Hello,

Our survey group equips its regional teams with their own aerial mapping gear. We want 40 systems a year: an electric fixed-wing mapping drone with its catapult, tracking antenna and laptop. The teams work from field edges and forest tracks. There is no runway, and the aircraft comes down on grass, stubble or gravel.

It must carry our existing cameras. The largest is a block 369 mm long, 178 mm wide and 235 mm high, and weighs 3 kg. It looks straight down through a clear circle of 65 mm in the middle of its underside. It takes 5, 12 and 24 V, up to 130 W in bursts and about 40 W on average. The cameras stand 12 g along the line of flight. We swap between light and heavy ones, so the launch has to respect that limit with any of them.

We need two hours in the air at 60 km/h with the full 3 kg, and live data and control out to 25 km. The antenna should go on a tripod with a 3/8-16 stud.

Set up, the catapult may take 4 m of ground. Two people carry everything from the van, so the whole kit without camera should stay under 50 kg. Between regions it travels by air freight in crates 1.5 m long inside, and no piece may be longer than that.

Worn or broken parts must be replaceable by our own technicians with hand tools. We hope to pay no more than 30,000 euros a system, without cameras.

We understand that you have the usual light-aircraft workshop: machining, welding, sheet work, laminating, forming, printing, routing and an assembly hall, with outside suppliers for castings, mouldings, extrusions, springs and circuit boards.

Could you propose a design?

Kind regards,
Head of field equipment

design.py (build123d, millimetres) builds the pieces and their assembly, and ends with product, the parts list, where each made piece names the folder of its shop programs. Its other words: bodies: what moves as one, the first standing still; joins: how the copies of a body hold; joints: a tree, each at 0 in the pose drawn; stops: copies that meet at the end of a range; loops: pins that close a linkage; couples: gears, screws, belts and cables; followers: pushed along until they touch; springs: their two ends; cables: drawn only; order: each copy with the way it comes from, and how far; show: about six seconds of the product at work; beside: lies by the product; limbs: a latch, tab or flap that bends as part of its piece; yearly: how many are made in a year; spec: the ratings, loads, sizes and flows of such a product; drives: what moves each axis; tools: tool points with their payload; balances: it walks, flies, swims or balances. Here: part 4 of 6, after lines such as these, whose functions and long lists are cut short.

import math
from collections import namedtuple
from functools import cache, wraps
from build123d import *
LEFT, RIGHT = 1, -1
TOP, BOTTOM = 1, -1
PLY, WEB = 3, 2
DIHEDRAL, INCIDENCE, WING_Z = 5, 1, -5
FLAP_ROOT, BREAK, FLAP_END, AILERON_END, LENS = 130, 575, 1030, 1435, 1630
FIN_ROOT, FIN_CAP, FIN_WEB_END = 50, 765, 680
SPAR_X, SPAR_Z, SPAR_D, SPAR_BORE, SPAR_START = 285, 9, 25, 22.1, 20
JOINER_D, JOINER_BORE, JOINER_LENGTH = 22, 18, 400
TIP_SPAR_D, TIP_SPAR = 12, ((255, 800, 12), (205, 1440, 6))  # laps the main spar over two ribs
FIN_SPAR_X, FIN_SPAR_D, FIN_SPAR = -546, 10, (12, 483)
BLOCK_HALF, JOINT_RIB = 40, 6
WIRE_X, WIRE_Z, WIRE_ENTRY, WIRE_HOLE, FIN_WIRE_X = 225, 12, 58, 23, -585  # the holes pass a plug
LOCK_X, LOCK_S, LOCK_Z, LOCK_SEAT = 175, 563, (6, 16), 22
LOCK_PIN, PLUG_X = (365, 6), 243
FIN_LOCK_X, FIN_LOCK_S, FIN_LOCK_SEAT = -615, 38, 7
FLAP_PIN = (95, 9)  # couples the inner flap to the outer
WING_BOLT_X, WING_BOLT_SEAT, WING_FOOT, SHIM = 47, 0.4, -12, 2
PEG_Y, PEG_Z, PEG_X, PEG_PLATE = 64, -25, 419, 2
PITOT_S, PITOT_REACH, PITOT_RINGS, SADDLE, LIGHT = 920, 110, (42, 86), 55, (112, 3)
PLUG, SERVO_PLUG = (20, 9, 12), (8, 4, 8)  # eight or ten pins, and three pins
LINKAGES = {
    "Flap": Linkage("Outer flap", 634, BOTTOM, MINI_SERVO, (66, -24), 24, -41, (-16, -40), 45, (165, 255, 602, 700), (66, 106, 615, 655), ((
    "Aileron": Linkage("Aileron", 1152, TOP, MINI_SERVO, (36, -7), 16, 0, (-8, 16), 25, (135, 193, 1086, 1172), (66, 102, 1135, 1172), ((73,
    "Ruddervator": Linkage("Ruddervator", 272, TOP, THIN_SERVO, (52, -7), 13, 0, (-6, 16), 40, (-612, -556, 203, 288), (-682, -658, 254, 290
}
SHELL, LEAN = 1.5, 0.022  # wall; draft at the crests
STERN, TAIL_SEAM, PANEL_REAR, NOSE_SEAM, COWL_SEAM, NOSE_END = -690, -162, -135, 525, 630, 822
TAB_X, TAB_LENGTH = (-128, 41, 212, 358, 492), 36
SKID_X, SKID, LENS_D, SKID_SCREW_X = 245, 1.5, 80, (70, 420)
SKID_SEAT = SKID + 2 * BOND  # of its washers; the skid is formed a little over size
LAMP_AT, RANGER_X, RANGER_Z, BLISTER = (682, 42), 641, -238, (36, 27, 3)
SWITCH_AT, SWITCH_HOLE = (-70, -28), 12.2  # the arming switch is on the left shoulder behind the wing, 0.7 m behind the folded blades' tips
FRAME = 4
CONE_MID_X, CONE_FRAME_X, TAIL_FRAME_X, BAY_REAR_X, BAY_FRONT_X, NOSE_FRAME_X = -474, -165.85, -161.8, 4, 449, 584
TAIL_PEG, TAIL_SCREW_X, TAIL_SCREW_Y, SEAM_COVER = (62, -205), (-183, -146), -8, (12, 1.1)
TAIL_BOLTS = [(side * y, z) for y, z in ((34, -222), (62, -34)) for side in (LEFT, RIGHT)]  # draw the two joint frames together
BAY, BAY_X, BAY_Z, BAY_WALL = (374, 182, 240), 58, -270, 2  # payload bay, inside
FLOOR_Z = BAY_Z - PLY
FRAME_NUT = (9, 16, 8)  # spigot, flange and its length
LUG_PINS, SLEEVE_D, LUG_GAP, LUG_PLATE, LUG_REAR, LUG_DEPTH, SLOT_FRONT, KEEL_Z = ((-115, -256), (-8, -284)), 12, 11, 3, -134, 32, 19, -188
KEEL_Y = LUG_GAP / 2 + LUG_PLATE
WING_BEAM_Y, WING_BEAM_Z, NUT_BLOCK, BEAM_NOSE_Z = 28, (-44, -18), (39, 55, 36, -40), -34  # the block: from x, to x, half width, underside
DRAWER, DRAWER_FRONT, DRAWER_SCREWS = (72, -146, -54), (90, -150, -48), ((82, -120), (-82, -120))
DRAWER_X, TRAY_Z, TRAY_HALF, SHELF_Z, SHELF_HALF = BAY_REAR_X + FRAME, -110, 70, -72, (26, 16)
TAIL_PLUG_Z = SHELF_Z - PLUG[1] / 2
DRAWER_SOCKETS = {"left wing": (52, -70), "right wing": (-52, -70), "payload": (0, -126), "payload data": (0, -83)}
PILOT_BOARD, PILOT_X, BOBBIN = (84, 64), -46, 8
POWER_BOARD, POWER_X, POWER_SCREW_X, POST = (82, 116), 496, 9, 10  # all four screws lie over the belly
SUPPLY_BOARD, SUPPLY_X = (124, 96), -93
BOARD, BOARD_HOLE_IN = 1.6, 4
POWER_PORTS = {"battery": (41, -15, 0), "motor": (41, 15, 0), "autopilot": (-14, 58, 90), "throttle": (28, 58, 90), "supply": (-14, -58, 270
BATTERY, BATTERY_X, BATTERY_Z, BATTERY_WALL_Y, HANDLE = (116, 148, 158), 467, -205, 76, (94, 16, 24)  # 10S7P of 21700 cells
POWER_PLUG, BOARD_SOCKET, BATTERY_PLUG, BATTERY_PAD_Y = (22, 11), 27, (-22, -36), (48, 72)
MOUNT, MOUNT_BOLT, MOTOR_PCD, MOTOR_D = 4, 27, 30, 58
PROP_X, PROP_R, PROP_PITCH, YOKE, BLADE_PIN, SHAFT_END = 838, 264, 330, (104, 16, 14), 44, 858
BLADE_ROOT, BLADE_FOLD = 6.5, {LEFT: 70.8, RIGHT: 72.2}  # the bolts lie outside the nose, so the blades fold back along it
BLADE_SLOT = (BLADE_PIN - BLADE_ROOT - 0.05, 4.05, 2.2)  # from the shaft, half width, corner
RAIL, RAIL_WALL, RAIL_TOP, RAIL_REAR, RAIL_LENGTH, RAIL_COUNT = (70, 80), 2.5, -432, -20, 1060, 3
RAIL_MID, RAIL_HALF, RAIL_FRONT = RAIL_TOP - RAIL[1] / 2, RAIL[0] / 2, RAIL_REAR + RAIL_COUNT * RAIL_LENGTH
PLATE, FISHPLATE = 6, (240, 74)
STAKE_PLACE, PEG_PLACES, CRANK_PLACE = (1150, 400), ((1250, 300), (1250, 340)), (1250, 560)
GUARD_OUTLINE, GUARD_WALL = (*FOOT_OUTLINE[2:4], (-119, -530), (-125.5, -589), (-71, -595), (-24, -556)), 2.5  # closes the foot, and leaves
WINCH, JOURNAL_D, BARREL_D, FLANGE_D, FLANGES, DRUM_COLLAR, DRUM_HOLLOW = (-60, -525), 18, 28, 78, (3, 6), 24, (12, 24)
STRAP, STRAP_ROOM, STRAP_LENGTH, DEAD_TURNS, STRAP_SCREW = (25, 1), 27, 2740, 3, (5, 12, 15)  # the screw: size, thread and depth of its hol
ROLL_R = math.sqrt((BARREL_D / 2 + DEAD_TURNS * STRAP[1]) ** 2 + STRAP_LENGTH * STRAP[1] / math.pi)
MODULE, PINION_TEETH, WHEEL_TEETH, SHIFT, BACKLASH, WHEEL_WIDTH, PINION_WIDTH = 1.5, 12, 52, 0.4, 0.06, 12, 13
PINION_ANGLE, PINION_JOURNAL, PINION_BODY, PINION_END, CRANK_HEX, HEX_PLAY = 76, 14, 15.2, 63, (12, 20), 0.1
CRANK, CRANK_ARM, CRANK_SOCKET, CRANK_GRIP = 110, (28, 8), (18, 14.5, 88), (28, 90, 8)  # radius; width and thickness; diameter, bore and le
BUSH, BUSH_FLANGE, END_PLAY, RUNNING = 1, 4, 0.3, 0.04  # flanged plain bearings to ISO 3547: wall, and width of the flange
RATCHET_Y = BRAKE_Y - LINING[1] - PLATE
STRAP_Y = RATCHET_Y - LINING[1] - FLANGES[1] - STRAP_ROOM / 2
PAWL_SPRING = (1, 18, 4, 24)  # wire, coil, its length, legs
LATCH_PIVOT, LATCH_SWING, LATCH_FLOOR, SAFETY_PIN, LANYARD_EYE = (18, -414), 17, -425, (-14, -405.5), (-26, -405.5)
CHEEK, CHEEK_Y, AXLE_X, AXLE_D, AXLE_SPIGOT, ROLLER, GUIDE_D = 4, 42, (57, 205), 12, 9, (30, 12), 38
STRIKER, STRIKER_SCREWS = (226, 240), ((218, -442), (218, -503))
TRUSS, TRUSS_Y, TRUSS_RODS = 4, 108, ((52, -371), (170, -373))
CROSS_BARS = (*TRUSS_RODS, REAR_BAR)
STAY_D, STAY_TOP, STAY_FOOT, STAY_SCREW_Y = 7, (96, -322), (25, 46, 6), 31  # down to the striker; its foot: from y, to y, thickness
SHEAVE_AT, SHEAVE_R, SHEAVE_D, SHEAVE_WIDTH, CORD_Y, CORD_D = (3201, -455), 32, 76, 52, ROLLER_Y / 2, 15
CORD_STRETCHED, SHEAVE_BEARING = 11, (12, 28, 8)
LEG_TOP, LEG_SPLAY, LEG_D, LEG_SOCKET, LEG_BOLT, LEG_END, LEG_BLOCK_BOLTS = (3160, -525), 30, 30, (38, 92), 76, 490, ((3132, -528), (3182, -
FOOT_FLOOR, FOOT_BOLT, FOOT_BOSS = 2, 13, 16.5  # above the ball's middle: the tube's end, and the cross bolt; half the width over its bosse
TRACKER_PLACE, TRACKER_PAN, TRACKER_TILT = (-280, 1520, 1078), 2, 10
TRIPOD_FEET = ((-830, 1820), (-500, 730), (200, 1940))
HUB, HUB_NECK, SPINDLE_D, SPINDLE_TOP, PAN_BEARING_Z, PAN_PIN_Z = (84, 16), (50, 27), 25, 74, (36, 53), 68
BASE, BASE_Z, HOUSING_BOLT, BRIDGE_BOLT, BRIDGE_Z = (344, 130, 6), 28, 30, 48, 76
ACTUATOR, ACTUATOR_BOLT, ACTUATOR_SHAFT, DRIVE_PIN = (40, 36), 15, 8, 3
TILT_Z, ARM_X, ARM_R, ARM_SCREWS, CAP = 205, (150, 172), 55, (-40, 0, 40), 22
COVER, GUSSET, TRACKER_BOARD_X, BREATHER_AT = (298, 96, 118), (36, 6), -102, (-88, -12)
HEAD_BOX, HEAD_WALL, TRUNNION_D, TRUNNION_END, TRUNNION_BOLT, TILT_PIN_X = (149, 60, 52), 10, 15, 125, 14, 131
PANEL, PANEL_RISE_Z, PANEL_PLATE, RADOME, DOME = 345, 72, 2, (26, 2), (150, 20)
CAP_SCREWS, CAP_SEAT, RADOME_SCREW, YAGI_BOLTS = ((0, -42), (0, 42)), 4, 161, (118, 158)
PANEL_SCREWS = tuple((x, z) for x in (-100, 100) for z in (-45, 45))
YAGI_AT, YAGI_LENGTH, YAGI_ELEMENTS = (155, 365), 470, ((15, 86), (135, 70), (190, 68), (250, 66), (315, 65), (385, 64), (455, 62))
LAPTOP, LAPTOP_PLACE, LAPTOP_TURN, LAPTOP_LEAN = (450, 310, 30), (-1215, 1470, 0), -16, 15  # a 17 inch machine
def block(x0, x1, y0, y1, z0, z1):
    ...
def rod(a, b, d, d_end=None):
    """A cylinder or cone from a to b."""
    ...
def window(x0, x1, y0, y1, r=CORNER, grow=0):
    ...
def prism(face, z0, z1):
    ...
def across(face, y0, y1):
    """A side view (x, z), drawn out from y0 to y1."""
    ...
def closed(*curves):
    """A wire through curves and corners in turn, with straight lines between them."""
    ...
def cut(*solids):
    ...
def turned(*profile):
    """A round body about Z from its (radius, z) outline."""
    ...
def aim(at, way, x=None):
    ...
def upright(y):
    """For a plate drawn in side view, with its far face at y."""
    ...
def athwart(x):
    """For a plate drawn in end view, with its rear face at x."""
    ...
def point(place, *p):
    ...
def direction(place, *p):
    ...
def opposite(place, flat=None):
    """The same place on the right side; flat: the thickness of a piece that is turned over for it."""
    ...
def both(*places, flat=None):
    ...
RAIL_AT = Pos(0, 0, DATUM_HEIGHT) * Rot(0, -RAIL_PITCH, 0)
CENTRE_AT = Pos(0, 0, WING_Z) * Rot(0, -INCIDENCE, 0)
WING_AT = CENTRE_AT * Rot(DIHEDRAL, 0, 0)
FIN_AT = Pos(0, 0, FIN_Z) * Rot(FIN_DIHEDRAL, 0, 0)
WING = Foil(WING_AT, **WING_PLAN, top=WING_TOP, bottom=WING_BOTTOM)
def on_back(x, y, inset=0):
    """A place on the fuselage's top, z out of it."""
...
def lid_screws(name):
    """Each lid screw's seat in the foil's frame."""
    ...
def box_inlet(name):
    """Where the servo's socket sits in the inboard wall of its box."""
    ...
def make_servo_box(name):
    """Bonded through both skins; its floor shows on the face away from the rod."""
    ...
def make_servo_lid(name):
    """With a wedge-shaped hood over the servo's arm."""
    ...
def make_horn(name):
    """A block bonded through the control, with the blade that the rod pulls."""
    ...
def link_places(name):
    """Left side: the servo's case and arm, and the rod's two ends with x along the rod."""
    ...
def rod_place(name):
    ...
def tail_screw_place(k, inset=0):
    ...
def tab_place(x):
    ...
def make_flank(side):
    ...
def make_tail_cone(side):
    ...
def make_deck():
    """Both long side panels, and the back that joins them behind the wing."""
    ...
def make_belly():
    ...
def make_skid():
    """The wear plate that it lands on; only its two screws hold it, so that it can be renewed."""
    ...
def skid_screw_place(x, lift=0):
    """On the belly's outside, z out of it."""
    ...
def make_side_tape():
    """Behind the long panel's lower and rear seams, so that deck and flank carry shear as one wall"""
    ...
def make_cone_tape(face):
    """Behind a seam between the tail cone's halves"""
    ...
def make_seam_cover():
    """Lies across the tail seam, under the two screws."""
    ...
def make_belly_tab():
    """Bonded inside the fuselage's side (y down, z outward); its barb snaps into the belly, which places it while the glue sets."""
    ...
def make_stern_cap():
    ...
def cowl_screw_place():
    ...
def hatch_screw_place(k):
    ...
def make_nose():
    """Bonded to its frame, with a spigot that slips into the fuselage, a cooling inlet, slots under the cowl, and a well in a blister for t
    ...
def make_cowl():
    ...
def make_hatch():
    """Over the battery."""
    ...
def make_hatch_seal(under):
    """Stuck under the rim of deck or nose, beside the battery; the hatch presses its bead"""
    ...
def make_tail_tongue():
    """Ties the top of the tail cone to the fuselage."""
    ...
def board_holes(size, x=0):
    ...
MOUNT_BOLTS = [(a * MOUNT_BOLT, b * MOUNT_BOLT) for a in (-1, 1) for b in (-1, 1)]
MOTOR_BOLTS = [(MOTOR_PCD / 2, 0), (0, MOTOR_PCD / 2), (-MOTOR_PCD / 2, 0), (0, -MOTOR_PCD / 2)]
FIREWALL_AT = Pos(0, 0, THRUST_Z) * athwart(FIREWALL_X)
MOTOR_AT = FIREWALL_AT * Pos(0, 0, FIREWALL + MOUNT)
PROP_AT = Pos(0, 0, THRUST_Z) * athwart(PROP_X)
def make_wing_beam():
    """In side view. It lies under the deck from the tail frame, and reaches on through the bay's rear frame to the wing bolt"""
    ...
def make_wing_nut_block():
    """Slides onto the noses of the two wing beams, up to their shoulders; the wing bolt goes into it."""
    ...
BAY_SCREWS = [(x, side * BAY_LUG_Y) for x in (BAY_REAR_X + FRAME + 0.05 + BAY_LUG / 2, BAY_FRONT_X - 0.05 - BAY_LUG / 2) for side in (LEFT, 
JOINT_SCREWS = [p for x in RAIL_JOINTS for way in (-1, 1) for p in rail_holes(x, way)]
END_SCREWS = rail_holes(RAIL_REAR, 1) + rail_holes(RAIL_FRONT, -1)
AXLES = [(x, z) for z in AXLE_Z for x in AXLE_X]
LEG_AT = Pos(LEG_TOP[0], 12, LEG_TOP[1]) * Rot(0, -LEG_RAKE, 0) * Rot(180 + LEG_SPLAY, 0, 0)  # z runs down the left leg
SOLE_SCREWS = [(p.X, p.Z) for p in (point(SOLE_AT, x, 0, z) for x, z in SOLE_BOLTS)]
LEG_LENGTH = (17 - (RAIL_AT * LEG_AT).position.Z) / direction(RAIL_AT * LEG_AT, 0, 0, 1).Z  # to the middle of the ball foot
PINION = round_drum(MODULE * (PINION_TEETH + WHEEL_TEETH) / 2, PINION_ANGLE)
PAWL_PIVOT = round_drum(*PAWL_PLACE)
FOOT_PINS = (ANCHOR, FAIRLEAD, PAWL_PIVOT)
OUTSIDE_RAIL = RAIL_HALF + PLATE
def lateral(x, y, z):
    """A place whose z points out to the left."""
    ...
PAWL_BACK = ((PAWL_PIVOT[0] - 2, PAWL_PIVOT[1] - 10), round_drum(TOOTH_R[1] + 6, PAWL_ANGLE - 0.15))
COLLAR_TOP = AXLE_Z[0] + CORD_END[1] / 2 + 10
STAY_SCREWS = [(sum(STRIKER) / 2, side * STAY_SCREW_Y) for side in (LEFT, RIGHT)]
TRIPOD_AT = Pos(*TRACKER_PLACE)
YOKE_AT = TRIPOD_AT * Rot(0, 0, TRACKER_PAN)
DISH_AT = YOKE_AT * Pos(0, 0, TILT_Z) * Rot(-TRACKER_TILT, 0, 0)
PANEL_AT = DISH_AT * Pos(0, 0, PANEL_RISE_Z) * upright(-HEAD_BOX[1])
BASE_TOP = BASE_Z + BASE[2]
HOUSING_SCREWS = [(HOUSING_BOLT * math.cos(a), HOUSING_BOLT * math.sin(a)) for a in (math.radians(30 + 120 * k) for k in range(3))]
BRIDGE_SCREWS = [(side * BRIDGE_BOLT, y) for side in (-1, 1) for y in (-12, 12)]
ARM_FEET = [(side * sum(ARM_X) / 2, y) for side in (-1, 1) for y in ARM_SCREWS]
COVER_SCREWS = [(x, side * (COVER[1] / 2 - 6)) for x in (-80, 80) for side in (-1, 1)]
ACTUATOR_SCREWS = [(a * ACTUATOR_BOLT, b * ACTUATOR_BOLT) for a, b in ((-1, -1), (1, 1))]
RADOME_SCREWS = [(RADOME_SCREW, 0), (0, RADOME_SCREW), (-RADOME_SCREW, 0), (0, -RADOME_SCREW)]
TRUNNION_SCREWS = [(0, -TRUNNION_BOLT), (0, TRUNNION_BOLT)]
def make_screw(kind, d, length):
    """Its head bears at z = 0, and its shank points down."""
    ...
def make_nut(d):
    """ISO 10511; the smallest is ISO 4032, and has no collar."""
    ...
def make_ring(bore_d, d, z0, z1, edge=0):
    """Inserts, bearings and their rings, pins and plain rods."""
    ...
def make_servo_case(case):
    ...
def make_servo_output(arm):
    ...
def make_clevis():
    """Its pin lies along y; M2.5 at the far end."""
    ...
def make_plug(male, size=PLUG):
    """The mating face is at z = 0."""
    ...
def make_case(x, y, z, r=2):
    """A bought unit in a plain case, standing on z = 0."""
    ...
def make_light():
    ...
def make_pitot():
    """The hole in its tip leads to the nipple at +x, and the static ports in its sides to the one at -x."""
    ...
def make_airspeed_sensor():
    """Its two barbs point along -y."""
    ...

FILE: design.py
@cache
def make_blade():
    """Along x from the shaft, which is z. Its heel is square in front, where it stops on the yoke, and round behind."""
    def section(r, chord, thick):
        pitch = math.degrees(math.atan(PROP_PITCH / (2 * math.pi * r)))
        return Wire([Edge.make_ellipse(chord / 2, thick / 2)]).moved(aim((r, 0, 0), (1, 0, 0), (0, 1, 0)) * Rot(0, 0, pitch))

    heel, neck, r = BLADE_PIN - BLADE_ROOT, BLADE_PIN + 14, BLADE_ROOT
    root = Face(closed(Edge.make_three_point_arc((heel, 0, 0), (BLADE_PIN - r * 0.6, -r * 0.8, 0), (BLADE_PIN, -r, 0)), (neck + 4, -5, 0), (neck + 4, 5, 0), (BLADE_PIN + 6, r, 0), (heel, r, 0)))
    with BuildPart() as blade:
        add(across(root, -4, 4))
        add(prism(window(heel, PROP_R, -4, 4, BLADE_SLOT[2] + 0.3), -9, 9), mode=Mode.INTERSECT)
        for side in (-1, 1):  # the round heel is bevelled, to swing past the slot's corners
            bevel = Face(Wire.make_polygon([(BLADE_PIN, side * y, -at) for y, at in ((1.5, r + 0.5), (4.5, r - 2.5), (4.5, r + 0.5))]))
            cut(Solid.revolve(bevel, 90, Axis((BLADE_PIN, 0, 0), (0, 1, 0))), Solid.extrude(bevel, (20, 0, 0)))
        add(Solid.make_loft([section(*row) for row in ((neck, 13, 6.5), (75, 25, 6.5), (108, 40, 6), (155, 44, 5), (203, 37, 4), (241, 25, 3), (PROP_R, 10, 1.6))]))
        cut(rod((BLADE_PIN, -9, 0), (BLADE_PIN, 9, 0), 4.1))
    return blade.part


@cache
def make_safety_pin():
    """A ball-lock pin with a ring; z points out from the foot plate."""
    with BuildPart() as pin:
        add(turned((0, -RAIL[0] - 2 * PLATE - 3), (2.5, -RAIL[0] - 2 * PLATE - 3), (2.5, 0), (5, 0), (5, 10), (0, 10)))
        add(Solid.make_torus(11, 1.2, Plane(origin=(0, 0, 18), z_dir=(0, 1, 0))))
    return pin.part


@cache
def make_leg_clamp():
    """A lever clamp for telescopic tubes; z runs down the leg from the outer tube's end."""
    with BuildPart() as clamp:
        add([turned((LEG_D / 2, -24), (19, -24), (20, -20), (20, 10), (18, 14), (12.5, 14), (12.5, 0), (LEG_D / 2, 0)), prism(window(-7, 7, -32, -17, 4), -16, 8)])
    return clamp.part


@cache
def make_stake(d, length, head):
    """Along x, with a hexagon head behind x = 0."""
    with BuildPart() as stake:
        with BuildSketch(Plane.YZ):
            RegularPolygon(head / 2, 6, major_radius=False)
        extrude(amount=-d / 2)
        add([rod((0, 0, 0), (length - 2 * d, 0, 0), d), rod((length - 2 * d, 0, 0), (length, 0, 0), d, 2)])
    return stake.part


@cache
def make_bush(d):
    """Its flange lies under z = 0."""
    r = d / 2
    with BuildPart() as bush:
        add(turned((r, -BUSH), (r + BUSH_FLANGE, -BUSH), (r + BUSH_FLANGE, 0), (r + BUSH, 0), (r + BUSH, PLATE - 0.4), (r + BUSH - 0.3, PLATE), (r, PLATE)))
    return bush.part


@cache
def make_strap_roll():
    """As it lies on the drum with the cords stretched. A screw holds its eyelet, and three turns always stay on; the layers don't bulge over the screw's head"""
    (width, thick), r = STRAP, BARREL_D / 2
    halves = range(2 * round((ROLL_R - r) / thick))

    def half_turn(k, out, way=1):
        radius, centre, side = r + k * thick / 2 + out, -(k % 2) * thick / 2, (-1) ** k
        return Edge.make_three_point_arc(*[(0, centre - side * radius, 0), (side * radius, centre, 0), (0, centre + side * radius, 0)][::way])

    with BuildPart() as roll:
        with BuildSketch(Plane.XY.offset(STRAP_Y)):
            add(Face(closed(*[half_turn(k, thick - 0.1) for k in halves], *[half_turn(k, 0, -1) for k in halves[::-1]])))
        extrude(amount=width / 2, both=True)
        cut(rod((0, 0, STRAP_Y), (r + thick, 0, STRAP_Y), 5.2), rod((r + thick, 0, STRAP_Y), (r + thick + 3, 0, STRAP_Y), 10))
    return roll.part


@cache
def make_crank_grip():
    (d, length, screw), deep = CRANK_GRIP, CRANK_ARM[1]
    with BuildPart() as grip:
        add(turned((0, -deep), (screw / 2, -deep), (screw / 2, 0), (8, 0), (8, 3), (d / 2 - 4, 3), (d / 2, 12), (d / 2, length - 3), (d / 2 - 3, length), (0, length)))
    return grip.part


@cache
def make_cord_end(width, barrel, length, cord):
    """A swaged end; its eye lies on an axle, which is z."""
    with BuildPart() as end:
        add([rod((0, 0, -width / 2), (0, 0, width / 2), 16), rod((0, 0, 1 - width / 2), (0, 0, width / 2 - 1), 22), rod((6, 0, 0), (16, 0, 0), 10, barrel), rod((16, 0, 0), (length, 0, 0), barrel)])
        cut(rod((0, 0, -width), (0, 0, width), AXLE_D + 0.1), rod((length - 6, 0, 0), (length + 1, 0, 0), cord))
    return end.part


def pawl_spring_tips():
    """(x, y, z) of the legs' ends: on the guard's rear wall, and hooked over the pawl's back."""
    wire, _, _, leg = PAWL_SPRING

    def beside(line, y, along, off):
        a, b = (Vector(x, y, z) for x, z in line)
        way = (b - a).normalized()
        return a + way * along + Vector(way.Z, 0, -way.X) * off

    return beside(GUARD_OUTLINE[2:4], RAIL_HALF - 1.5, 40, -GUARD_WALL - wire / 2), beside(PAWL_BACK, RATCHET_Y + 1, leg, wire / 2)


@cache
def make_pawl_spring():
    (wire, coil, long, _), (fixed, hook), (x, z) = PAWL_SPRING, pawl_spring_tips(), PAWL_PIVOT
    near = fixed.Y + wire / 2 - long
    knee = Vector(hook.X, near + wire / 2, hook.Z)
    on_coil = lambda y, angle: (x + coil / 2 * math.cos(math.radians(angle)), y, z + coil / 2 * math.sin(math.radians(angle)))
    with BuildPart() as spring:
        add(make_ring(coil - wire - 0.1, coil + wire + 0.1, -0.1, long + 0.1).moved(lateral(x, near, z)))
        add([rod(on_coil(fixed.Y, 303), fixed, wire), rod(on_coil(knee.Y, 263), knee, wire), rod(knee + Vector(0, wire, 0), hook, wire + 0.02)])
    return spring.part


@cache
def make_tripod():
    """With telescopic legs, each set to its own length and spread, and a 3/8-16 stud."""
    with BuildPart() as tripod:
        add(turned((0, -300), (22, -300), (22, -288), (15, -288), (15, -70), (38, -70), (44, -42), (21, -38), (21, -10), (32, -8), (32, 0), (4.76, 0), (4.76, 10), (0, 10)))
        for x, y in TRIPOD_FEET:
            foot = Vector(x, y, 18) - Vector(TRACKER_PLACE)
            hip = Vector(foot.X, foot.Y, 0).normalized() * 46 + Vector(0, 0, -58)
            length = (foot - hip).length
            profile = [(0, -8), (19, -8)]
            for f, d in ((0.33, 40), (0.57, 32), (0.79, 25)):
                profile += [(d / 2 - 1, f * length - 22), (d / 2 + 3, f * length - 20), (d / 2 + 3, f * length + 18), (d / 2 - 5, f * length + 22)]
            add([turned(*profile, (8, length - 16), (0, length - 16)).moved(aim(hip, foot - hip)), Solid.make_sphere(18, Plane(origin=foot))])
    return tripod.part


@cache
def make_actuator_case():
    """A geared servo actuator; its shaft leaves toward -z."""
    with BuildPart() as case:
        add(make_case(ACTUATOR[0], ACTUATOR[0], ACTUATOR[1], 4))
        cut(rod((0, 0, -1), (0, 0, 12.1), ACTUATOR_SHAFT + 0.1), *[rod((x, y, -1), (x, y, 8), 3) for x, y in ACTUATOR_SCREWS])
    return case.part


@cache
def make_actuator_shaft():
    """With a cross hole for a spring pin."""
    with BuildPart() as shaft:
        add(rod((0, 0, -18), (0, 0, 12), ACTUATOR_SHAFT))
        cut(rod((0, -5, -12), (0, 5, -12), DRIVE_PIN))
    return shaft.part


FEED_BOX_AT = Pos(YAGI_AT[0] - 14, YAGI_AT[1] - PANEL_RISE_Z, 22)


def make_feed_box():
    """On the Yagi's folded dipole."""
    return make_case(13, 56, 26, 3)


@cache
def make_yagi():
    """In the panel's frame: a mast bolted behind the plate, the boom, its elements and a folded dipole."""
    x, y = YAGI_AT[0], YAGI_AT[1] - PANEL_RISE_Z
    with BuildPart() as yagi:
        add([block(x - 7.5, x + 7.5, y - 7.5, y + 7.5, -30, YAGI_LENGTH - 30), block(x - 6, x + 6, PANEL / 2 - 70, y, -8, 0), block(x, x + 17, y - 4, y + 4, 33.5, 36.5)])
        add([rod((x, y - half, z - 30), (x, y + half, z - 30), 5) for z, half in YAGI_ELEMENTS])
        add(prism(window(x - 14, x + 20, y - 68, y + 68, 15), 33, 37).cut(prism(window(x - 10, x + 16, y - 64, y + 64, 11), 30, 40)))
        cut(*[rod((x, at, -9), (x, at, 1), 4.5) for at in YAGI_BOLTS], make_feed_box().moved(FEED_BOX_AT))
    return yagi.part


@cache
def make_element_cap():
    with BuildPart() as cap:
        add(turned((2.5, -9), (4.5, -9), (4.5, 2), (3, 3.5), (0, 3.5), (0, 0), (2.5, 0)))
    return cap.part


LAPTOP_AT = Pos(*LAPTOP_PLACE) * Rot(0, 0, LAPTOP_TURN)
LID_AT = LAPTOP_AT * Pos(0, LAPTOP[1] / 2 - 14, LAPTOP[2] + 6) * Rot(90 - LAPTOP_LEAN, 0, 0) * Pos(0, LAPTOP[1] / 2, 6)


@cache
def make_laptop_base():
    with BuildPart() as base:
        add(make_case(*LAPTOP, 14))
        cut(*[prism(window(*pad), LAPTOP[2] - 1, 99) for pad in ((-60, 60, -118, -58), (-60, -2, -142, -122), (2, 60, -142, -122))])  # touchpad and its buttons
        cut(*[rod((x, -LAPTOP[1] / 2 - 1, 14), (x, 5 - LAPTOP[1] / 2, 14), 8) for x in (-170, -150, -130)])
    return base.part


@cache
def make_laptop_keys():
    with BuildPart() as keys:
        Box(390, 140, 1, align=(Align.CENTER, Align.CENTER, Align.MIN))
        with BuildSketch(Plane.XY.offset(1)):
            with GridLocations(24, 23, 16, 6):
                Rectangle(20, 19)
        extrude(amount=2)
    return keys.part


@cache
def make_laptop_lid():
    with BuildPart() as lid:
        add(prism(window(-LAPTOP[0] / 2, LAPTOP[0] / 2, -LAPTOP[1] / 2, LAPTOP[1] / 2, 12), -11.5, 0))
        add(block(-170, 170, -LAPTOP[1] / 2 - 12, -LAPTOP[1] / 2 + 4, -10, -2))  # hinge
        cut(rod((0, LAPTOP[1] / 2 - 11, -1.5), (0, LAPTOP[1] / 2 - 11, 1), 7))  # camera
        cut(*[prism(window(x - 30, x + 30, LAPTOP[1] / 2 - 13, LAPTOP[1] / 2 - 9, 1.5), -1.5, 1) for x in (-150, 150)])  # the slots beside it
        cut(block(-300, 300, -300, 300, 0, LAPTOP[2]).moved(LID_AT.inverse() * LAPTOP_AT))
    return lid.part


@cache
def make_circlip():
    with BuildPart() as clip:
        add(make_ring(SPINDLE_D - 1.1, 28.5, 0, 1.2))
        cut(block(0, 20, -2, 2, -1, 2))
    return clip.part


@cache
def make_standard(code):
    """A standard part by its order code."""
    norm, size = code.split()
    d, length = (*map(float, size.lstrip("M").split("x")), 0)[:2]
    if norm == "ISO8752":
        return make_ring(d - 1.2, d, -length, 0)
    if norm in ("ISO10511", "ISO4032"):
        return make_nut(d)
    if norm in ("ISO4762", "ISO7380", "TAPPING"):
        return make_screw({"ISO4762": "cap", "ISO7380": "button", "TAPPING": "tapping"}[norm], d, length)
    return make_ring(*{"INSERT": (d, d + 1, -length, 0), "ISO2338": (0, d, 0, length), "ISO7089": (d + 0.4, 2 * d, 0, 1.6)}.get(norm, (0, d, -length, 0)))


@cache
def make_race(number, outer):
    """One ring of a ball bearing."""
    bore_d, between_rings, d, width = {6001: (12, 17.1, 28, 8), 6802: (15, 17.9, 24, 5), 6805: (25, 28.8, 37, 7)}[number]
    return make_ring(between_rings + 0.2, d, 0, width, 0.3) if outer else make_ring(bore_d, between_rings, 0, width, 0.3)


# ======== Where the copies sit
def railed(*places):
    return [RAIL_AT * place for place in places]


def copies(part, places):
    return [place * part for place in places]


def flipped(place, z=0):
    """On the far face of what is z thick."""
    return place * Pos(0, 0, -z) * Rot(180, 0, 0)


def both_turned(*places):
    """Like both, for pieces whose two ends along x are alike."""
    return [p for place in places for p in (place, opposite(place) * Rot(0, 0, 180))]


def spanwise(at, x, s, z):
    return at * aim((x, s, z), (0, 1, 0), (1, 0, 0))


def plates(y, thickness, at=Pos()):
    """Two like plates drawn in side view, their inner faces at y to each side."""
    return railed(at * upright(y + thickness), at * upright(-y))


def from_sides(y, points):
    return railed(*both(*[lateral(x, y, z) for x, z in points]))


def from_below(at, z, points):
    return [flipped(at * Pos(x, y, z)) for x, y in points]


def lying(x, y, d, length, head):
    """A stake on the floor, on its head and the end of its shank."""
    tilt = math.atan((head - d) / 2 / (length - 2 * d))
    return Pos(x, y, head / 2 * math.cos(tilt)) * Rot(0, math.degrees(tilt), 0)


def linkage_places():
    """For each linkage in turn, left and right: servo, arm, the screws of servo and lid, and the two clevises."""
    rows = []
    for name, link in LINKAGES.items():
        case, arm, *ends = link_places(name)
        lid = [link_foil(name).at * aim(p, (0, 0, link.out)) for p in lid_screws(name)]
        rows.append((both(case, flat=0), both_turned(arm), both(*[case * Pos(x, y, 1) for x, y in servo_lugs(link.case)]), both(*lid), both(*ends)))
    return [[railed(*places) for places in column] for column in zip(*rows)]


WINGS = LEFT_WING, RIGHT_WING = railed(*both(WING_AT))
FINS = LEFT_FIN, RIGHT_FIN = railed(*both(FIN_AT))
SERVOS, SERVO_ARMS, SERVO_SCREWS, LID_SCREWS, CLEVISES = linkage_places()
WING_PLUGS = railed(*both(WING_AT * aim((PLUG_X, BREAK, WIRE_Z), (0, -1, 0), (1, 0, 0))))
TAIL_PLUG_AT = RAIL_AT * Pos(0, 0, TAIL_PLUG_Z) * athwart(TAIL_SEAM)
FIN_PLUGS = railed(*both(FIN_AT * aim((FIN_WIRE_X, FIN_ROOT, 0), (0, -1, 0), (1, 0, 0))))
SERVO_PLUGS = railed(*both(*[link_foil(name).at * aim(box_inlet(name) + Vector(0, SERVO_PLUG[2], 0), (0, -1, 0), (1, 0, 0)) for name in LINKAGES]))
DRAWER_PLUGS = {name: RAIL_AT * aim((DRAWER_X + PLY, y, z), (-1, 0, 0), (0, 1, 0)) for name, (y, z) in DRAWER_SOCKETS.items()}
ROOT_PLUGS = [DRAWER_PLUGS["left wing"], DRAWER_PLUGS["right wing"]]
PITOT_AT = RAIL_AT * opposite(WING_AT * aim((WING.edges(PITOT_S)[0], PITOT_S, 0.5), (1, 0, 0), (0, 1, 0)))
SENSOR_AT = RAIL_AT * opposite(WING_AT * Pos(AIRSPEED_AT))
SWITCH_PLACE, LAMP_PLACE = railed(on_flank(*SWITCH_AT), on_back(*LAMP_AT))
PILOT_AT = Pos(PILOT_X, 0, TRAY_Z + PLY + BOBBIN)
POWER_AT = flipped(Pos(POWER_X, 0, BATTERY_Z - FRAME), POST)
SUPPLY_AT = flipped(Pos(SUPPLY_X, 0, TRAY_Z), POST)
BOARD_PLUGS = railed(*[POWER_AT * aim((x, y, BOARD + POWER_PLUG[1] / 2), (-1, 0, 0), (0, 1, 0)) for x, y, _ in (POWER_PORTS["battery"], POWER_PORTS["motor"])])
CONTROLLER_AT = YOKE_AT * Pos(TRACKER_BOARD_X, 0, BASE_TOP + POST)
BLADES = [PROP_AT, PROP_AT * Rot(0, 0, 180)]
BLADE_BOLTS = [blade * lateral(BLADE_PIN, YOKE[1] / 2, 0) for blade in BLADES]
THROUGH_BOLTS = [lateral(x, OUTSIDE_RAIL, z) for x, z in (*SOLE_SCREWS, *LEG_BLOCK_BOLTS)]
LEG_HALF = LEG_D / 2 + 4
LEG_PINS = both(LEG_AT * aim((-LEG_HALF - CHEEK, 0, LEG_BOLT), (-1, 0, 0)))
LEG_TIE_AT = aim((point(LEG_AT, -LEG_HALF, 0, LEG_BOLT).X, 0, point(LEG_AT, -LEG_HALF, 0, LEG_BOLT).Z), direction(LEG_AT, -1, 0, 0), (0, 1, 0))
TRUSS_OUT = TRUSS_Y + TRUSS
ARMS = [YOKE_AT * Rot(0, 0, 180), YOKE_AT]
TRUNNIONS = [YOKE_AT * aim((side * ARM_X[1], 0, TILT_Z), (-side, 0, 0), (0, 0, -1)) for side in (-1, 1)]
TILT_BEARINGS = [DISH_AT * aim((side * HEAD_BOX[0], 0, 0), (-side, 0, 0)) for side in (-1, 1)]
PAN_BEARINGS = [TRIPOD_AT * Pos(0, 0, z) for z in PAN_BEARING_Z]
SHEAVE_BEARINGS = from_sides(SHEAVE_WIDTH / 2 - SHEAVE_BEARING[2], [SHEAVE_AT])
DRUM_AT = from_sides(0, [WINCH])[0] * Rot(0, 0, -PINION_ANGLE)
PINION_AT = from_sides(0, [PINION])[0] * Rot(0, 0, 180 / PINION_TEETH - PINION_ANGLE)
CRANK_AT = lateral(*CRANK_PLACE, CRANK_ARM[0] / 2)
FOOT_BOLTS = railed(*both(LEG_AT * lateral(0, -FOOT_BOSS, LEG_LENGTH - FOOT_BOLT) * Rot(180, 0, 0)))
CORD_ENDS = from_sides(CORD_Y, AXLES[1:2])
FRAME_NUTS = railed(*[athwart(x) * Pos(y, z) for x, places in ((CONE_FRAME_X, TAIL_BOLTS), (BAY_REAR_X, DRAWER_SCREWS)) for y, z in places])
BATTERY_PLUG_AT = RAIL_AT * Pos(0, *BATTERY_PLUG) * athwart(NOSE_FRAME_X)
TIP_SPAR_RUN = Vector(TIP_SPAR[1]) - Vector(TIP_SPAR[0])
TIP_SPARS = railed(*both(WING_AT * aim(TIP_SPAR[0], TIP_SPAR_RUN)))
PAN_DRIVE_AT = YOKE_AT * Pos(0, 0, BRIDGE_Z + 4)
TILT_DRIVE_AT = DISH_AT * aim((TRUNNION_END - 6, 0, 0), (-1, 0, 0), (0, 0, 1))

ELEMENT_ENDS = [PANEL_AT * aim((YAGI_AT[0], YAGI_AT[1] - PANEL_RISE_Z + way * half, z - 30), (0, way, 0)) for z, half in YAGI_ELEMENTS for way in (-1, 1)]

# Standard parts: the order code, and each copy's place with z pointing out of the work. Screws that stay in metal threads go in with thread locker.
STANDARD = {
    "Wing peg": ("ISO2338 6x40", railed(*both(Pos(0, PEG_Y, PEG_Z) * athwart(PEG_X)))),
    "Wing bolt": ("ISO4762 M6x25", railed(Pos(WING_BOLT_X, 0, WING_BOLT_SEAT + 1.6))),
    "Wing washer": ("ISO7089 M6", railed(Pos(WING_BOLT_X, 0, WING_BOLT_SEAT))),
    "Wing bolt insert": ("INSERT M6x8", railed(Pos(WING_BOLT_X, 0, WING_FOOT - SHIM))),
    "Panel pin": ("ISO2338 6x20", railed(*both(flipped(spanwise(WING_AT, LOCK_PIN[0], BREAK + JOINT_RIB, LOCK_PIN[1]))))),
    "Panel screw": ("ISO4762 M4x12", railed(*both(WING_AT * Pos(LOCK_X, LOCK_S, LOCK_SEAT)))),
    "Panel insert": ("INSERT M4x6", railed(*both(WING_AT * Pos(LOCK_X, LOCK_S, LOCK_Z[1])))),
    "Flap pin": ("ISO2338 4x12", railed(*both(flipped(spanwise(WING_AT, FLAP_PIN[0], BREAK + 5, FLAP_PIN[1]))))),
    "Fin screw": ("TAPPING 2.9x9.5", railed(*both(FIN_AT * Pos(FIN_LOCK_X, FIN_LOCK_S, FIN_LOCK_SEAT)))),
    "Servo screw": ("TAPPING 2.2x6.5", sum(SERVO_SCREWS, [])),
    "Lid screw": ("TAPPING 2.2x6.5", sum(LID_SCREWS, [])),
    "Air hatch screw": ("TAPPING 2.2x6.5", railed(*[opposite(WING_AT * aim(p, (0, 0, BOTTOM))) for p in AIR_SCREWS])),
    "Clevis pin": ("ISO2338 2x6", [end * lateral(0, -3, 0) for end in sum(CLEVISES, [])]),
    "Lock nut": ("ISO4032 M2.5", [end * aim((16, 0, 0), (1, 0, 0), (0, 1, 0)) for end in sum(CLEVISES, [])]),
    **{f"{name} rod": (f"ROD M2.5x{link.rod}", railed(*both(rod_place(name)))) for name, link in LINKAGES.items()},
    "Tail peg": ("ISO2338 8x20", railed(*both(Pos(0, *TAIL_PEG) * athwart(CONE_FRAME_X - 2)))),
    "Tail screw": ("ISO7380 M4x10", railed(*[tail_screw_place(k, -SEAM_COVER[1]) for k in (0, 1)])),
    "Tail insert": ("INSERT M4x6", railed(*[tail_screw_place(k, SHELL + 0.3) for k in (0, 1)])),
    "Frame screw": ("ISO7380 M4x16", railed(*[athwart(TAIL_FRAME_X) * Pos(y, z, FRAME) for y, z in TAIL_BOLTS])),
    "Frame insert": ("INSERT M4x6", [flipped(at, FRAME_NUT[2]) for at in FRAME_NUTS]),
    "Drawer screw": ("ISO7380 M4x16", railed(*[athwart(DRAWER_X) * Pos(y, z, PLY) for y, z in DRAWER_SCREWS])),
    "Skid screw": ("ISO7380 M6x12", railed(*[skid_screw_place(x, SKID_SEAT + 1.6) for x in SKID_SCREW_X])),
    "Skid washer": ("ISO7089 M6", railed(*[skid_screw_place(x, SKID_SEAT) for x in SKID_SCREW_X])),
    "Skid nut": ("ISO10511 M6", railed(*[flipped(skid_screw_place(x), SHELL + 0.1) for x in SKID_SCREW_X])),
    "Hatch screw": ("ISO7380 M4x8", railed(*[hatch_screw_place(k) for k in (0, 1)])),
    "Hatch insert": ("INSERT M4x6", railed(*[hatch_screw_place(k) * Pos(0, 0, -SHELL - 0.4) for k in (0, 1)])),
    "Cowl screw": ("TAPPING 2.9x9.5", railed(*both(cowl_screw_place()))),
    "Container screw": ("ISO7380 M4x10", from_below(RAIL_AT, FLOOR_Z, BAY_SCREWS)),
    "Container insert": ("INSERT M4x6", from_below(RAIL_AT, BAY_Z, BAY_SCREWS)),
    "Lug bolt": ("ISO4762 M6x25", from_sides(KEEL_Y, LUG_PINS)[::2]),
    "Lug nut": ("ISO10511 M6", from_sides(KEEL_Y, LUG_PINS)[1::2]),
    "Autopilot screw": ("ISO7380 M3x6", railed(*[PILOT_AT * Pos(x, y, BOARD) for x, y in board_holes(PILOT_BOARD)])),
    "Bobbin nut": ("ISO10511 M3", from_below(RAIL_AT, TRAY_Z, board_holes(PILOT_BOARD, PILOT_X))),
    "Power board screw": ("TAPPING 2.9x9.5", railed(*[POWER_AT * Pos(x, y, BOARD) for x, y in board_holes(POWER_BOARD)])),
    "Supply board screw": ("TAPPING 2.9x9.5", railed(*[SUPPLY_AT * Pos(x, y, BOARD) for x, y in board_holes(SUPPLY_BOARD)])),
    "Motor screw": ("ISO4762 M4x10", railed(*[flipped(MOTOR_AT * Pos(x, y), MOUNT) for x, y in MOTOR_BOLTS])),
    "Mount bolt": ("ISO4762 M4x16", railed(*[MOTOR_AT * Pos(x, y) for x, y in MOUNT_BOLTS])),
    "Mount nut": ("ISO10511 M4", railed(*[flipped(FIREWALL_AT * Pos(x, y)) for x, y in MOUNT_BOLTS])),
    "Blade bolt": ("ISO4762 M4x22", railed(*BLADE_BOLTS)),
    "Blade nut": ("ISO10511 M4", railed(*[flipped(bolt, YOKE[1]) for bolt in BLADE_BOLTS])),
    "Propeller nut": ("ISO10511 M8", railed(PROP_AT * Pos(0, 0, YOKE[2] / 2))),
    "Spinner screw": ("ISO4762 M3x16", railed(PROP_AT * Pos(0, 0, SHAFT_END - PROP_X + 8))),
    "Fishplate screw": ("ISO7380 M6x10", from_sides(RAIL_HALF, JOINT_SCREWS)),
    "End plate screw": ("ISO7380 M6x16", from_sides(OUTSIDE_RAIL, END_SCREWS)),
    "Anchor screw": ("ISO7380 M6x16", from_sides(OUTSIDE_RAIL, FOOT_PINS)),
    "Strap screw": ("ISO7380 M5x10", [DRUM_AT * aim((BARREL_D / 2 + STRAP[1], 0, STRAP_Y), (1, 0, 0))]),
    "Through bolt": ("ISO4762 M6x90", railed(*THROUGH_BOLTS)),
    "Through nut": ("ISO10511 M6", railed(*[flipped(bolt, 2 * OUTSIDE_RAIL) for bolt in THROUGH_BOLTS])),
    "Latch bolt": ("ISO4762 M10x95", from_sides(OUTSIDE_RAIL, [LATCH_PIVOT])[:1]),
    "Latch nut": ("ISO10511 M10", from_sides(OUTSIDE_RAIL, [LATCH_PIVOT])[1:]),
    "Sheave screw": ("ISO7380 M6x16", from_sides(OUTSIDE_RAIL, [SHEAVE_AT])),
    "Leg bolt": ("ISO4762 M6x50", railed(*LEG_PINS)),
    "Leg nut": ("ISO10511 M6", railed(*[flipped(bolt, 2 * LEG_HALF + CHEEK) for bolt in LEG_PINS])),
    "Foot bolt": ("ISO4762 M4x40", FOOT_BOLTS),
    "Foot nut": ("ISO10511 M4", [flipped(bolt, 2 * FOOT_BOSS) for bolt in FOOT_BOLTS]),
    "Stay screw": ("TAPPING 4.2x16", railed(*[Pos(x, y, COLLAR_TOP + STAY_FOOT[2]) for x, y in STAY_SCREWS])),
    "Axle washer": ("ISO7089 M6", from_sides(CHEEK_Y + CHEEK, AXLES)),
    "Axle screw": ("ISO7380 M6x12", from_sides(CHEEK_Y + CHEEK + 1.6, AXLES)),
    "Striker screw": ("ISO7380 M4x8", from_sides(CHEEK_Y + CHEEK + 4, STRIKER_SCREWS)),
    "Cross bar screw": ("ISO7380 M6x16", from_sides(TRUSS_OUT, CROSS_BARS)),
    "Housing screw": ("ISO4762 M4x12", from_below(YOKE_AT, BASE_Z, HOUSING_SCREWS)),
    "Bridge screw": ("TAPPING 4.2x16", from_below(YOKE_AT, BASE_Z, BRIDGE_SCREWS)),
    "Arm screw": ("TAPPING 4.2x16", from_below(YOKE_AT, BASE_Z, ARM_FEET)),
    "Cover screw": ("TAPPING 4.2x16", from_below(YOKE_AT, BASE_Z, COVER_SCREWS)),
    "Controller screw": ("TAPPING 2.9x9.5", [CONTROLLER_AT * Pos(x, y, BOARD) for x, y in board_holes(PILOT_BOARD)]),
    "Actuator screw": ("ISO4762 M3x10", [flipped(drive * Pos(x, y), 4) for drive in (PAN_DRIVE_AT, TILT_DRIVE_AT) for x, y in ACTUATOR_SCREWS]),
    "Pan pin": ("ISO8752 3x24", [TRIPOD_AT * lateral(0, 12, PAN_PIN_Z)]),
    "Tilt pin": ("ISO8752 3x14", [TRUNNIONS[1] * lateral(0, 7, ARM_X[1] - TILT_PIN_X)]),
    "Cap screw": ("TAPPING 4.2x13", [flipped(trunnion) * Pos(x, y, CAP_SEAT) for trunnion in TRUNNIONS for x, y in CAP_SCREWS]),
    "Radome screw": ("TAPPING 4.2x13", from_below(PANEL_AT, 0, RADOME_SCREWS)),
    "Yagi bolt": ("ISO4762 M4x16", from_below(PANEL_AT, -8, [(YAGI_AT[0], y) for y in YAGI_BOLTS])),
    "Yagi nut": ("ISO10511 M4", [PANEL_AT * Pos(YAGI_AT[0], y, PANEL_PLATE) for y in YAGI_BOLTS]),
    "Trunnion screw": ("TAPPING 4.2x13", [flipped(trunnion * Pos(x, y), 4) for trunnion in TRUNNIONS for x, y in TRUNNION_SCREWS]),
    "Antenna screw": ("TAPPING 4.2x13", [PANEL_AT * Pos(x, z - PANEL_RISE_Z, PANEL_PLATE) for x, z in PANEL_SCREWS]),
}
# Where one standard part has several of these uses, it often stands once in the parts list, and its copies are then numbered through them.
COMMON = {
    "M4 insert": ["Panel insert", "Tail insert", "Frame insert", "Hatch insert", "Container insert"],
    "M4 nut": ["Mount nut", "Foot nut", "Yagi nut"],
    "M6 nut": ["Skid nut", "Lug nut", "Through nut", "Leg nut"],
    "M6 washer": ["Wing washer", "Skid washer", "Axle washer"],
    "Lid screw": ["Lid screw", "Air hatch screw"],
    "Frame screw": ["Frame screw", "Drawer screw"],
    "Board screw": ["Power board screw", "Supply board screw", "Controller screw"],
    "End plate screw": ["End plate screw", "Anchor screw", "Sheave screw"],
    "Long tapping screw": ["Stay screw", "Bridge screw", "Arm screw", "Cover screw"],
    "Antenna screw": ["Antenna screw", "Cap screw", "Radome screw", "Trunnion screw"],
}
USES = {use: [use] for use in STANDARD if not any(use in uses for uses in COMMON.values())} | COMMON


def standard(name):
    return copies(make_standard(STANDARD[USES[name][0]][0]), [place for use in USES[name] for place in STANDARD[use][1]])


def mirrored(place, thickness):
    return railed(*both(place, flat=thickness))


if __name__ == "__main__":
    assembly = Compound(children=[
        LEFT_WING * make_skin("Centre", TOP),  # Left centre top skin-1
        RIGHT_WING * make_skin("Centre", TOP, side=RIGHT),  # Right centre top skin-1
        LEFT_WING * make_skin("Centre", BOTTOM),  # Left centre bottom skin-1
        RIGHT_WING * make_skin("Centre", BOTTOM, side=RIGHT),  # Right centre bottom skin-1
        LEFT_WING * make_skin("Outer", TOP),  # Left outer top skin-1
        RIGHT_WING * make_skin("Outer", TOP, side=RIGHT),  # Right outer top skin-1
        LEFT_WING * make_skin("Outer", BOTTOM),  # Left outer bottom skin-1
        RIGHT_WING * make_skin("Outer", BOTTOM, True, side=RIGHT),  # Right outer bottom skin-1
        LEFT_FIN * make_skin("Fin", TOP),  # Left fin top skin-1
        RIGHT_FIN * make_skin("Fin", TOP, side=RIGHT),  # Right fin top skin-1
        LEFT_FIN * make_skin("Fin", BOTTOM),  # Left fin bottom skin-1
        RIGHT_FIN * make_skin("Fin", BOTTOM, side=RIGHT),  # Right fin bottom skin-1
        LEFT_WING * make_core("Root", TOP),  # Left root top core-1
        RIGHT_WING * make_core("Root", TOP, side=RIGHT),  # Right root top core-1
        LEFT_WING * make_core("Root", BOTTOM),  # Left root bottom core-1
        RIGHT_WING * make_core("Root", BOTTOM, side=RIGHT),  # Right root bottom core-1
        LEFT_WING * make_core("Inner", TOP),  # Left inner top core-1
        RIGHT_WING * make_core("Inner", TOP, side=RIGHT),  # Right inner top core-1
        LEFT_WING * make_core("Inner", BOTTOM),  # Left inner bottom core-1
        RIGHT_WING * make_core("Inner", BOTTOM, side=RIGHT),  # Right inner bottom core-1
        LEFT_WING * make_core("Middle", TOP),  # Left middle top core-1
        RIGHT_WING * make_core("Middle", TOP, side=RIGHT),  # Right middle top core-1
        LEFT_WING * make_core("Middle", BOTTOM),  # Left middle bottom core-1
        RIGHT_WING * make_core("Middle", BOTTOM, side=RIGHT),  # Right middle bottom core-1
        LEFT_WING * make_core("Flap", TOP),  # Left flap top core-1
        RIGHT_WING * make_core("Flap", TOP, side=RIGHT),  # Right flap top core-1
        LEFT_WING * make_core("Flap", BOTTOM),  # Left flap bottom core-1
        RIGHT_WING * make_core("Flap", BOTTOM, side=RIGHT),  # Right flap bottom core-1
        LEFT_WING * make_core("Probe", TOP),  # Left probe top core-1
        RIGHT_WING * make_core("Probe", TOP, side=RIGHT),  # Right probe top core-1
        LEFT_WING * make_core("Probe", BOTTOM),  # Left probe bottom core-1
        RIGHT_WING * make_core("Probe", BOTTOM, True, side=RIGHT),  # Right probe bottom core-1
        LEFT_WING * make_core("Aileron", TOP),  # Left aileron top core-1
        RIGHT_WING * make_core("Aileron", TOP, side=RIGHT),  # Right aileron top core-1
        LEFT_WING * make_core("Aileron", BOTTOM),  # Left aileron bottom core-1
        RIGHT_WING * make_core("Aileron", BOTTOM, side=RIGHT),  # Right aileron bottom core-1
        LEFT_WING * make_nose_tape("Centre"),  # Left centre nose tape-1
        RIGHT_WING * make_nose_tape("Centre", side=RIGHT),  # Right centre nose tape-1
        LEFT_WING * make_nose_tape("Outer"),  # Left outer nose tape-1
        RIGHT_WING * make_nose_tape("Outer", side=RIGHT),  # Right outer nose tape-1
        LEFT_FIN * make_nose_tape("Fin"),  # Left fin nose tape-1
        RIGHT_FIN * make_nose_tape("Fin", side=RIGHT),  # Right fin nose tape-1
        LEFT_WING * make_edge_bead("Inner flap"),  # Left inner flap edge bead-1
        RIGHT_WING * make_edge_bead("Inner flap", side=RIGHT),  # Right inner flap edge bead-1
        LEFT_WING * make_edge_bead("Outer flap"),  # Left outer flap edge bead-1
        RIGHT_WING * make_edge_bead("Outer flap", side=RIGHT),  # Right outer flap edge bead-1
        LEFT_WING * make_edge_bead("Aileron"),  # Left aileron edge bead-1
        RIGHT_WING * make_edge_bead("Aileron", side=RIGHT),  # Right aileron edge bead-1
        *copies(make_edge_bead("Ruddervator"), (LEFT_FIN, flipped(RIGHT_FIN))),  # Ruddervator edge bead
        *copies(make_fin_core(), (LEFT_FIN, flipped(RIGHT_FIN))),  # Left fin core
        *copies(make_fin_core(side=RIGHT), (flipped(LEFT_FIN), RIGHT_FIN)),  # Right fin core
        LEFT_WING * make_control_skin("Inner flap", TOP),  # Left inner flap top skin-1
        RIGHT_WING * make_control_skin("Inner flap", TOP, side=RIGHT),  # Right inner flap top skin-1
        LEFT_WING * make_control_skin("Inner flap", BOTTOM),  # Left inner flap bottom skin-1
        RIGHT_WING * make_control_skin("Inner flap", BOTTOM, side=RIGHT),  # Right inner flap bottom skin-1
        LEFT_WING * make_hinge_tape("Inner flap"),  # Left inner flap hinge tape-1
        RIGHT_WING * make_hinge_tape("Inner flap", side=RIGHT),  # Right inner flap hinge tape-1
        *copies(make_control_rib("Inner flap", "root"), mirrored(control_rib_place("Inner flap", "root"), PLY)),  # Inner flap first rib
        *copies(make_control_rib("Inner flap", "end"), mirrored(control_rib_place("Inner flap", "end"), PLY)),  # Inner flap last rib
        LEFT_WING * make_control_skin("Outer flap", TOP),  # Left outer flap top skin-1
        RIGHT_WING * make_control_skin("Outer flap", TOP, side=RIGHT),  # Right outer flap top skin-1
        LEFT_WING * make_control_skin("Outer flap", BOTTOM),  # Left outer flap bottom skin-1
        RIGHT_WING * make_control_skin("Outer flap", BOTTOM, side=RIGHT),  # Right outer flap bottom skin-1
        LEFT_WING * make_hinge_tape("Outer flap"),  # Left outer flap hinge tape-1
        RIGHT_WING * make_hinge_tape("Outer flap", side=RIGHT),  # Right outer flap hinge tape-1
        *copies(make_control_rib("Outer flap", "root"), mirrored(control_rib_place("Outer flap", "root"), PLY)),  # Outer flap first rib
        *copies(make_control_rib("Outer flap", "end"), mirrored(control_rib_place("Outer flap", "end"), PLY)),  # Outer flap last rib
        LEFT_WING * make_control_skin("Aileron", TOP),  # Left aileron top skin-1
        RIGHT_WING * make_control_skin("Aileron", TOP, side=RIGHT),  # Right aileron top skin-1
        LEFT_WING * make_control_skin("Aileron", BOTTOM),  # Left aileron bottom skin-1
        RIGHT_WING * make_control_skin("Aileron", BOTTOM, side=RIGHT),  # Right aileron bottom skin-1
        LEFT_WING * make_hinge_tape("Aileron"),  # Left aileron hinge tape-1
        RIGHT_WING * make_hinge_tape("Aileron", side=RIGHT),  # Right aileron hinge tape-1
        *copies(make_control_rib("Aileron", "root"), mirrored(control_rib_place("Aileron", "root"), PLY)),  # Aileron first rib
        *copies(make_control_rib("Aileron", "end"), mirrored(control_rib_place("Aileron", "end"), PLY)),  # Aileron last rib
        LEFT_FIN * make_control_skin("Ruddervator", TOP),  # Left ruddervator top skin-1
        RIGHT_FIN * make_control_skin("Ruddervator", TOP, side=RIGHT),  # Right ruddervator top skin-1
        LEFT_FIN * make_control_skin("Ruddervator", BOTTOM),  # Left ruddervator bottom skin-1
        RIGHT_FIN * make_control_skin("Ruddervator", BOTTOM, side=RIGHT),  # Right ruddervator bottom skin-1
        LEFT_FIN * make_hinge_tape("Ruddervator"),  # Left ruddervator hinge tape-1
        RIGHT_FIN * make_hinge_tape("Ruddervator", side=RIGHT),  # Right ruddervator hinge tape-1
        *copies(make_control_rib("Ruddervator", "root"), mirrored(control_rib_place("Ruddervator", "root"), PLY)),  # Ruddervator first rib
        *copies(make_control_rib("Ruddervator", "end"), mirrored(control_rib_place("Ruddervator", "end"), PLY)),  # Ruddervator last rib
        *copies(make_rib("Mount rib"), mirrored(rib_place("Mount rib"), PLY)),  # Mount rib
        *copies(make_rib("Flap root rib"), mirrored(rib_place("Flap root rib"), PLY)),  # Flap root rib
        *copies(make_rib("Mid rib"), mirrored(rib_place("Mid rib"), PLY)),  # Mid rib
        *copies(make_rib("Flap rib"), mirrored(rib_place("Flap rib"), PLY)),  # Flap rib
        *copies(make_rib("Aileron rib"), mirrored(rib_place("Aileron rib"), PLY)),  # Aileron rib
        *copies(make_rib("Tip rib"), mirrored(rib_place("Tip rib"), PLY)),  # Tip rib
        *copies(make_rib("Fin rib"), mirrored(rib_place("Fin rib"), PLY)),  # Fin rib
        *copies(make_rib("Fin outer rib"), mirrored(rib_place("Fin outer rib"), PLY)),  # Fin outer rib
        *copies(make_web("Centre rear spar"), mirrored(web_place("Centre rear spar"), WEB)),  # Centre rear spar
        *copies(make_web("Flap rear spar"), mirrored(web_place("Flap rear spar"), WEB)),  # Flap rear spar
        *copies(make_web("Aileron rear spar"), mirrored(web_place("Aileron rear spar"), WEB)),  # Aileron rear spar
        *copies(make_ring(TIP_SPAR_D - 2, TIP_SPAR_D, -1, TIP_SPAR_RUN.length), TIP_SPARS),  # Tip spar
        *copies(make_web("Fin rear spar"), mirrored(web_place("Fin rear spar"), WEB)),  # Fin rear spar
        *copies(make_web("Inner flap web"), mirrored(web_place("Inner flap web"), WEB)),  # Inner flap web
        *copies(make_web("Outer flap web"), mirrored(web_place("Outer flap web"), WEB)),  # Outer flap web
        *copies(make_web("Aileron web"), mirrored(web_place("Aileron web"), WEB)),  # Aileron web
        *copies(make_web("Ruddervator web"), mirrored(web_place("Ruddervator web"), WEB)),  # Ruddervator web
        RAIL_AT * make_spar_block(),  # Spar block-1
        RAIL_AT * make_bolt_block(),  # Bolt block-1
        RAIL_AT * Pos(WING_BOLT_X, 0, WING_FOOT - SHIM) * make_shim(),  # Breakaway shim-1
        RAIL_AT * CENTRE_AT * Pos(SPAR_X, 0, SPAR_Z / math.cos(math.radians(DIHEDRAL))) * make_brace(),  # Dihedral brace-1
        *copies(make_ring(SPAR_BORE, SPAR_D, SPAR_START, BREAK - 0.1), railed(*both(spanwise(WING_AT, SPAR_X, 0, SPAR_Z)))),  # Centre spar tube
        *copies(make_ring(SPAR_BORE, SPAR_D, BREAK + 0.1, FLAP_END + PLY), railed(*both(spanwise(WING_AT, SPAR_X, 0, SPAR_Z)))),  # Outer spar tube
        *copies(make_ring(JOINER_BORE, JOINER_D, -JOINER_LENGTH / 2, JOINER_LENGTH / 2), railed(*both(spanwise(WING_AT, SPAR_X, BREAK, SPAR_Z)))),  # Wing joiner
        *copies(make_ring(FIN_SPAR_D - 2, FIN_SPAR_D, *FIN_SPAR), railed(*both(spanwise(FIN_AT, FIN_SPAR_X, 0, 0)))),  # Fin spar
        LEFT_WING * make_end_rib(),  # Left end rib-1
        RIGHT_WING * make_end_rib(side=RIGHT),  # Right end rib-1
        LEFT_WING * make_root_rib(),  # Left root rib-1
        RIGHT_WING * make_root_rib(side=RIGHT),  # Right root rib-1
        LEFT_WING * make_tip_lens(),  # Left tip lens-1
        RIGHT_WING * make_tip_lens(side=RIGHT),  # Right tip lens-1
        LEFT_WING * make_trailing_cap(),  # Left trailing cap-1
        RIGHT_WING * make_trailing_cap(side=RIGHT),  # Right trailing cap-1
        LEFT_WING * make_probe_fairing(),  # Left probe fairing-1
        RIGHT_WING * make_probe_fairing(side=RIGHT),  # Right probe fairing-1
        *copies(make_fin_root_rib(), mirrored(FIN_AT, 0)),  # Fin root rib
        *copies(make_fin_tip(), mirrored(FIN_AT, 0)),  # Fin tip
        RAIL_AT * make_tail_saddle(),  # Tail saddle-1
        LEFT_WING * make_servo_box("Flap"),  # Left flap servo box-1
        RIGHT_WING * make_servo_box("Flap", side=RIGHT),  # Right flap servo box-1
        LEFT_WING * make_servo_lid("Flap"),  # Left flap servo lid-1
        RIGHT_WING * make_servo_lid("Flap", side=RIGHT),  # Right flap servo lid-1
        LEFT_WING * make_horn("Flap"),  # Left flap horn-1
        RIGHT_WING * make_horn("Flap", side=RIGHT),  # Right flap horn-1
        *copies(make_servo_case(LINKAGES["Flap"].case), SERVOS[0]),  # Flap servo
        *copies(make_servo_output(LINKAGES["Flap"].arm), SERVO_ARMS[0]),  # Flap servo arm
        LEFT_WING * make_servo_box("Aileron"),  # Left aileron servo box-1
        RIGHT_WING * make_servo_box("Aileron", side=RIGHT),  # Right aileron servo box-1
        LEFT_WING * make_servo_lid("Aileron"),  # Left aileron servo lid-1
        RIGHT_WING * make_servo_lid("Aileron", side=RIGHT),  # Right aileron servo lid-1
        LEFT_WING * make_horn("Aileron"),  # Left aileron horn-1
        RIGHT_WING * make_horn("Aileron", side=RIGHT),  # Right aileron horn-1
        *copies(make_servo_case(LINKAGES["Aileron"].case), SERVOS[1]),  # Aileron servo
        *copies(make_servo_output(LINKAGES["Aileron"].arm), SERVO_ARMS[1]),  # Aileron servo arm
        LEFT_FIN * make_servo_box("Ruddervator"),  # Left ruddervator servo box-1
        RIGHT_FIN * make_servo_box("Ruddervator", side=RIGHT),  # Right ruddervator servo box-1
        LEFT_FIN * make_servo_lid("Ruddervator"),  # Left ruddervator servo lid-1
        RIGHT_FIN * make_servo_lid("Ruddervator", side=RIGHT),  # Right ruddervator servo lid-1
        LEFT_FIN * make_horn("Ruddervator"),  # Left ruddervator horn-1
        RIGHT_FIN * make_horn("Ruddervator", side=RIGHT),  # Right ruddervator horn-1
        *copies(make_servo_case(LINKAGES["Ruddervator"].case), SERVOS[2]),  # Ruddervator servo
        *copies(make_servo_output(LINKAGES["Ruddervator"].arm), SERVO_ARMS[2]),  # Ruddervator servo arm
        *copies(make_clevis(), sum(CLEVISES, [])),  # Clevis
        *copies(make_plug(True), WING_PLUGS),  # Wing plug
        *copies(make_plug(False), WING_PLUGS),  # Wing socket
        *copies(make_plug(True), ROOT_PLUGS),  # Root plug
        *copies(make_plug(False), ROOT_PLUGS),  # Root socket
        *copies(make_plug(True, SERVO_PLUG), SERVO_PLUGS + FIN_PLUGS),  # Servo plug
        *copies(make_plug(False, SERVO_PLUG), SERVO_PLUGS + FIN_PLUGS),  # Servo socket
        *copies(make_light(), railed(*both(spanwise(WING_AT, LIGHT[0], LENS - 11, LIGHT[1])))),  # Navigation light
        PITOT_AT * make_pitot(),  # Pitot probe-1
        SENSOR_AT * make_airspeed_sensor(),  # Airspeed sensor-1
        RIGHT_WING * make_air_hatch_frame(side=RIGHT),  # Air hatch frame-1
        RIGHT_WING * make_air_hatch(side=RIGHT),  # Air hatch-1
        RAIL_AT * make_flank(LEFT),  # Left flank-1
        RAIL_AT * make_tail_cone(LEFT),  # Left tail cone-1
        RAIL_AT * make_flank(RIGHT),  # Right flank-1
        RAIL_AT * make_tail_cone(RIGHT),  # Right tail cone-1
        RAIL_AT * make_deck(),  # Deck-1
        RAIL_AT * make_belly(),  # Belly-1
        RAIL_AT * make_skid(),  # Skid-1
        RAIL_AT * make_side_tape(),  # Left side tape-1
        RAIL_AT * make_side_tape(side=RIGHT),  # Right side tape-1
        RAIL_AT * make_cone_tape(TOP),  # Upper cone tape-1
        RAIL_AT * make_cone_tape(BOTTOM),  # Lower cone tape-1
        RAIL_AT * make_seam_cover(),  # Seam cover-1
        RAIL_AT * make_stern_cap(),  # Stern cap-1
        RAIL_AT * make_nose(),  # Nose-1
        RAIL_AT * make_cowl(),  # Cowl-1
        RAIL_AT * make_hatch(),  # Hatch-1
        RAIL_AT * make_hatch_seal("deck"),  # Left deck seal-1
        RAIL_AT * make_hatch_seal("nose"),  # Left nose seal-1
        RAIL_AT * make_hatch_seal("deck", side=RIGHT),  # Right deck seal-1
        RAIL_AT * make_hatch_seal("nose", side=RIGHT),  # Right nose seal-1
        RAIL_AT * make_tail_tongue(),  # Tail tongue-1
        *copies(make_wing_beam(), plates(WING_BEAM_Y, FRAME)),  # Wing beam
        RAIL_AT * make_wing_nut_block(),  # Wing nut block-1
        *copies(make_belly_tab(), railed(*both_turned(*map(tab_place, TAB_X)))),  # Belly tab
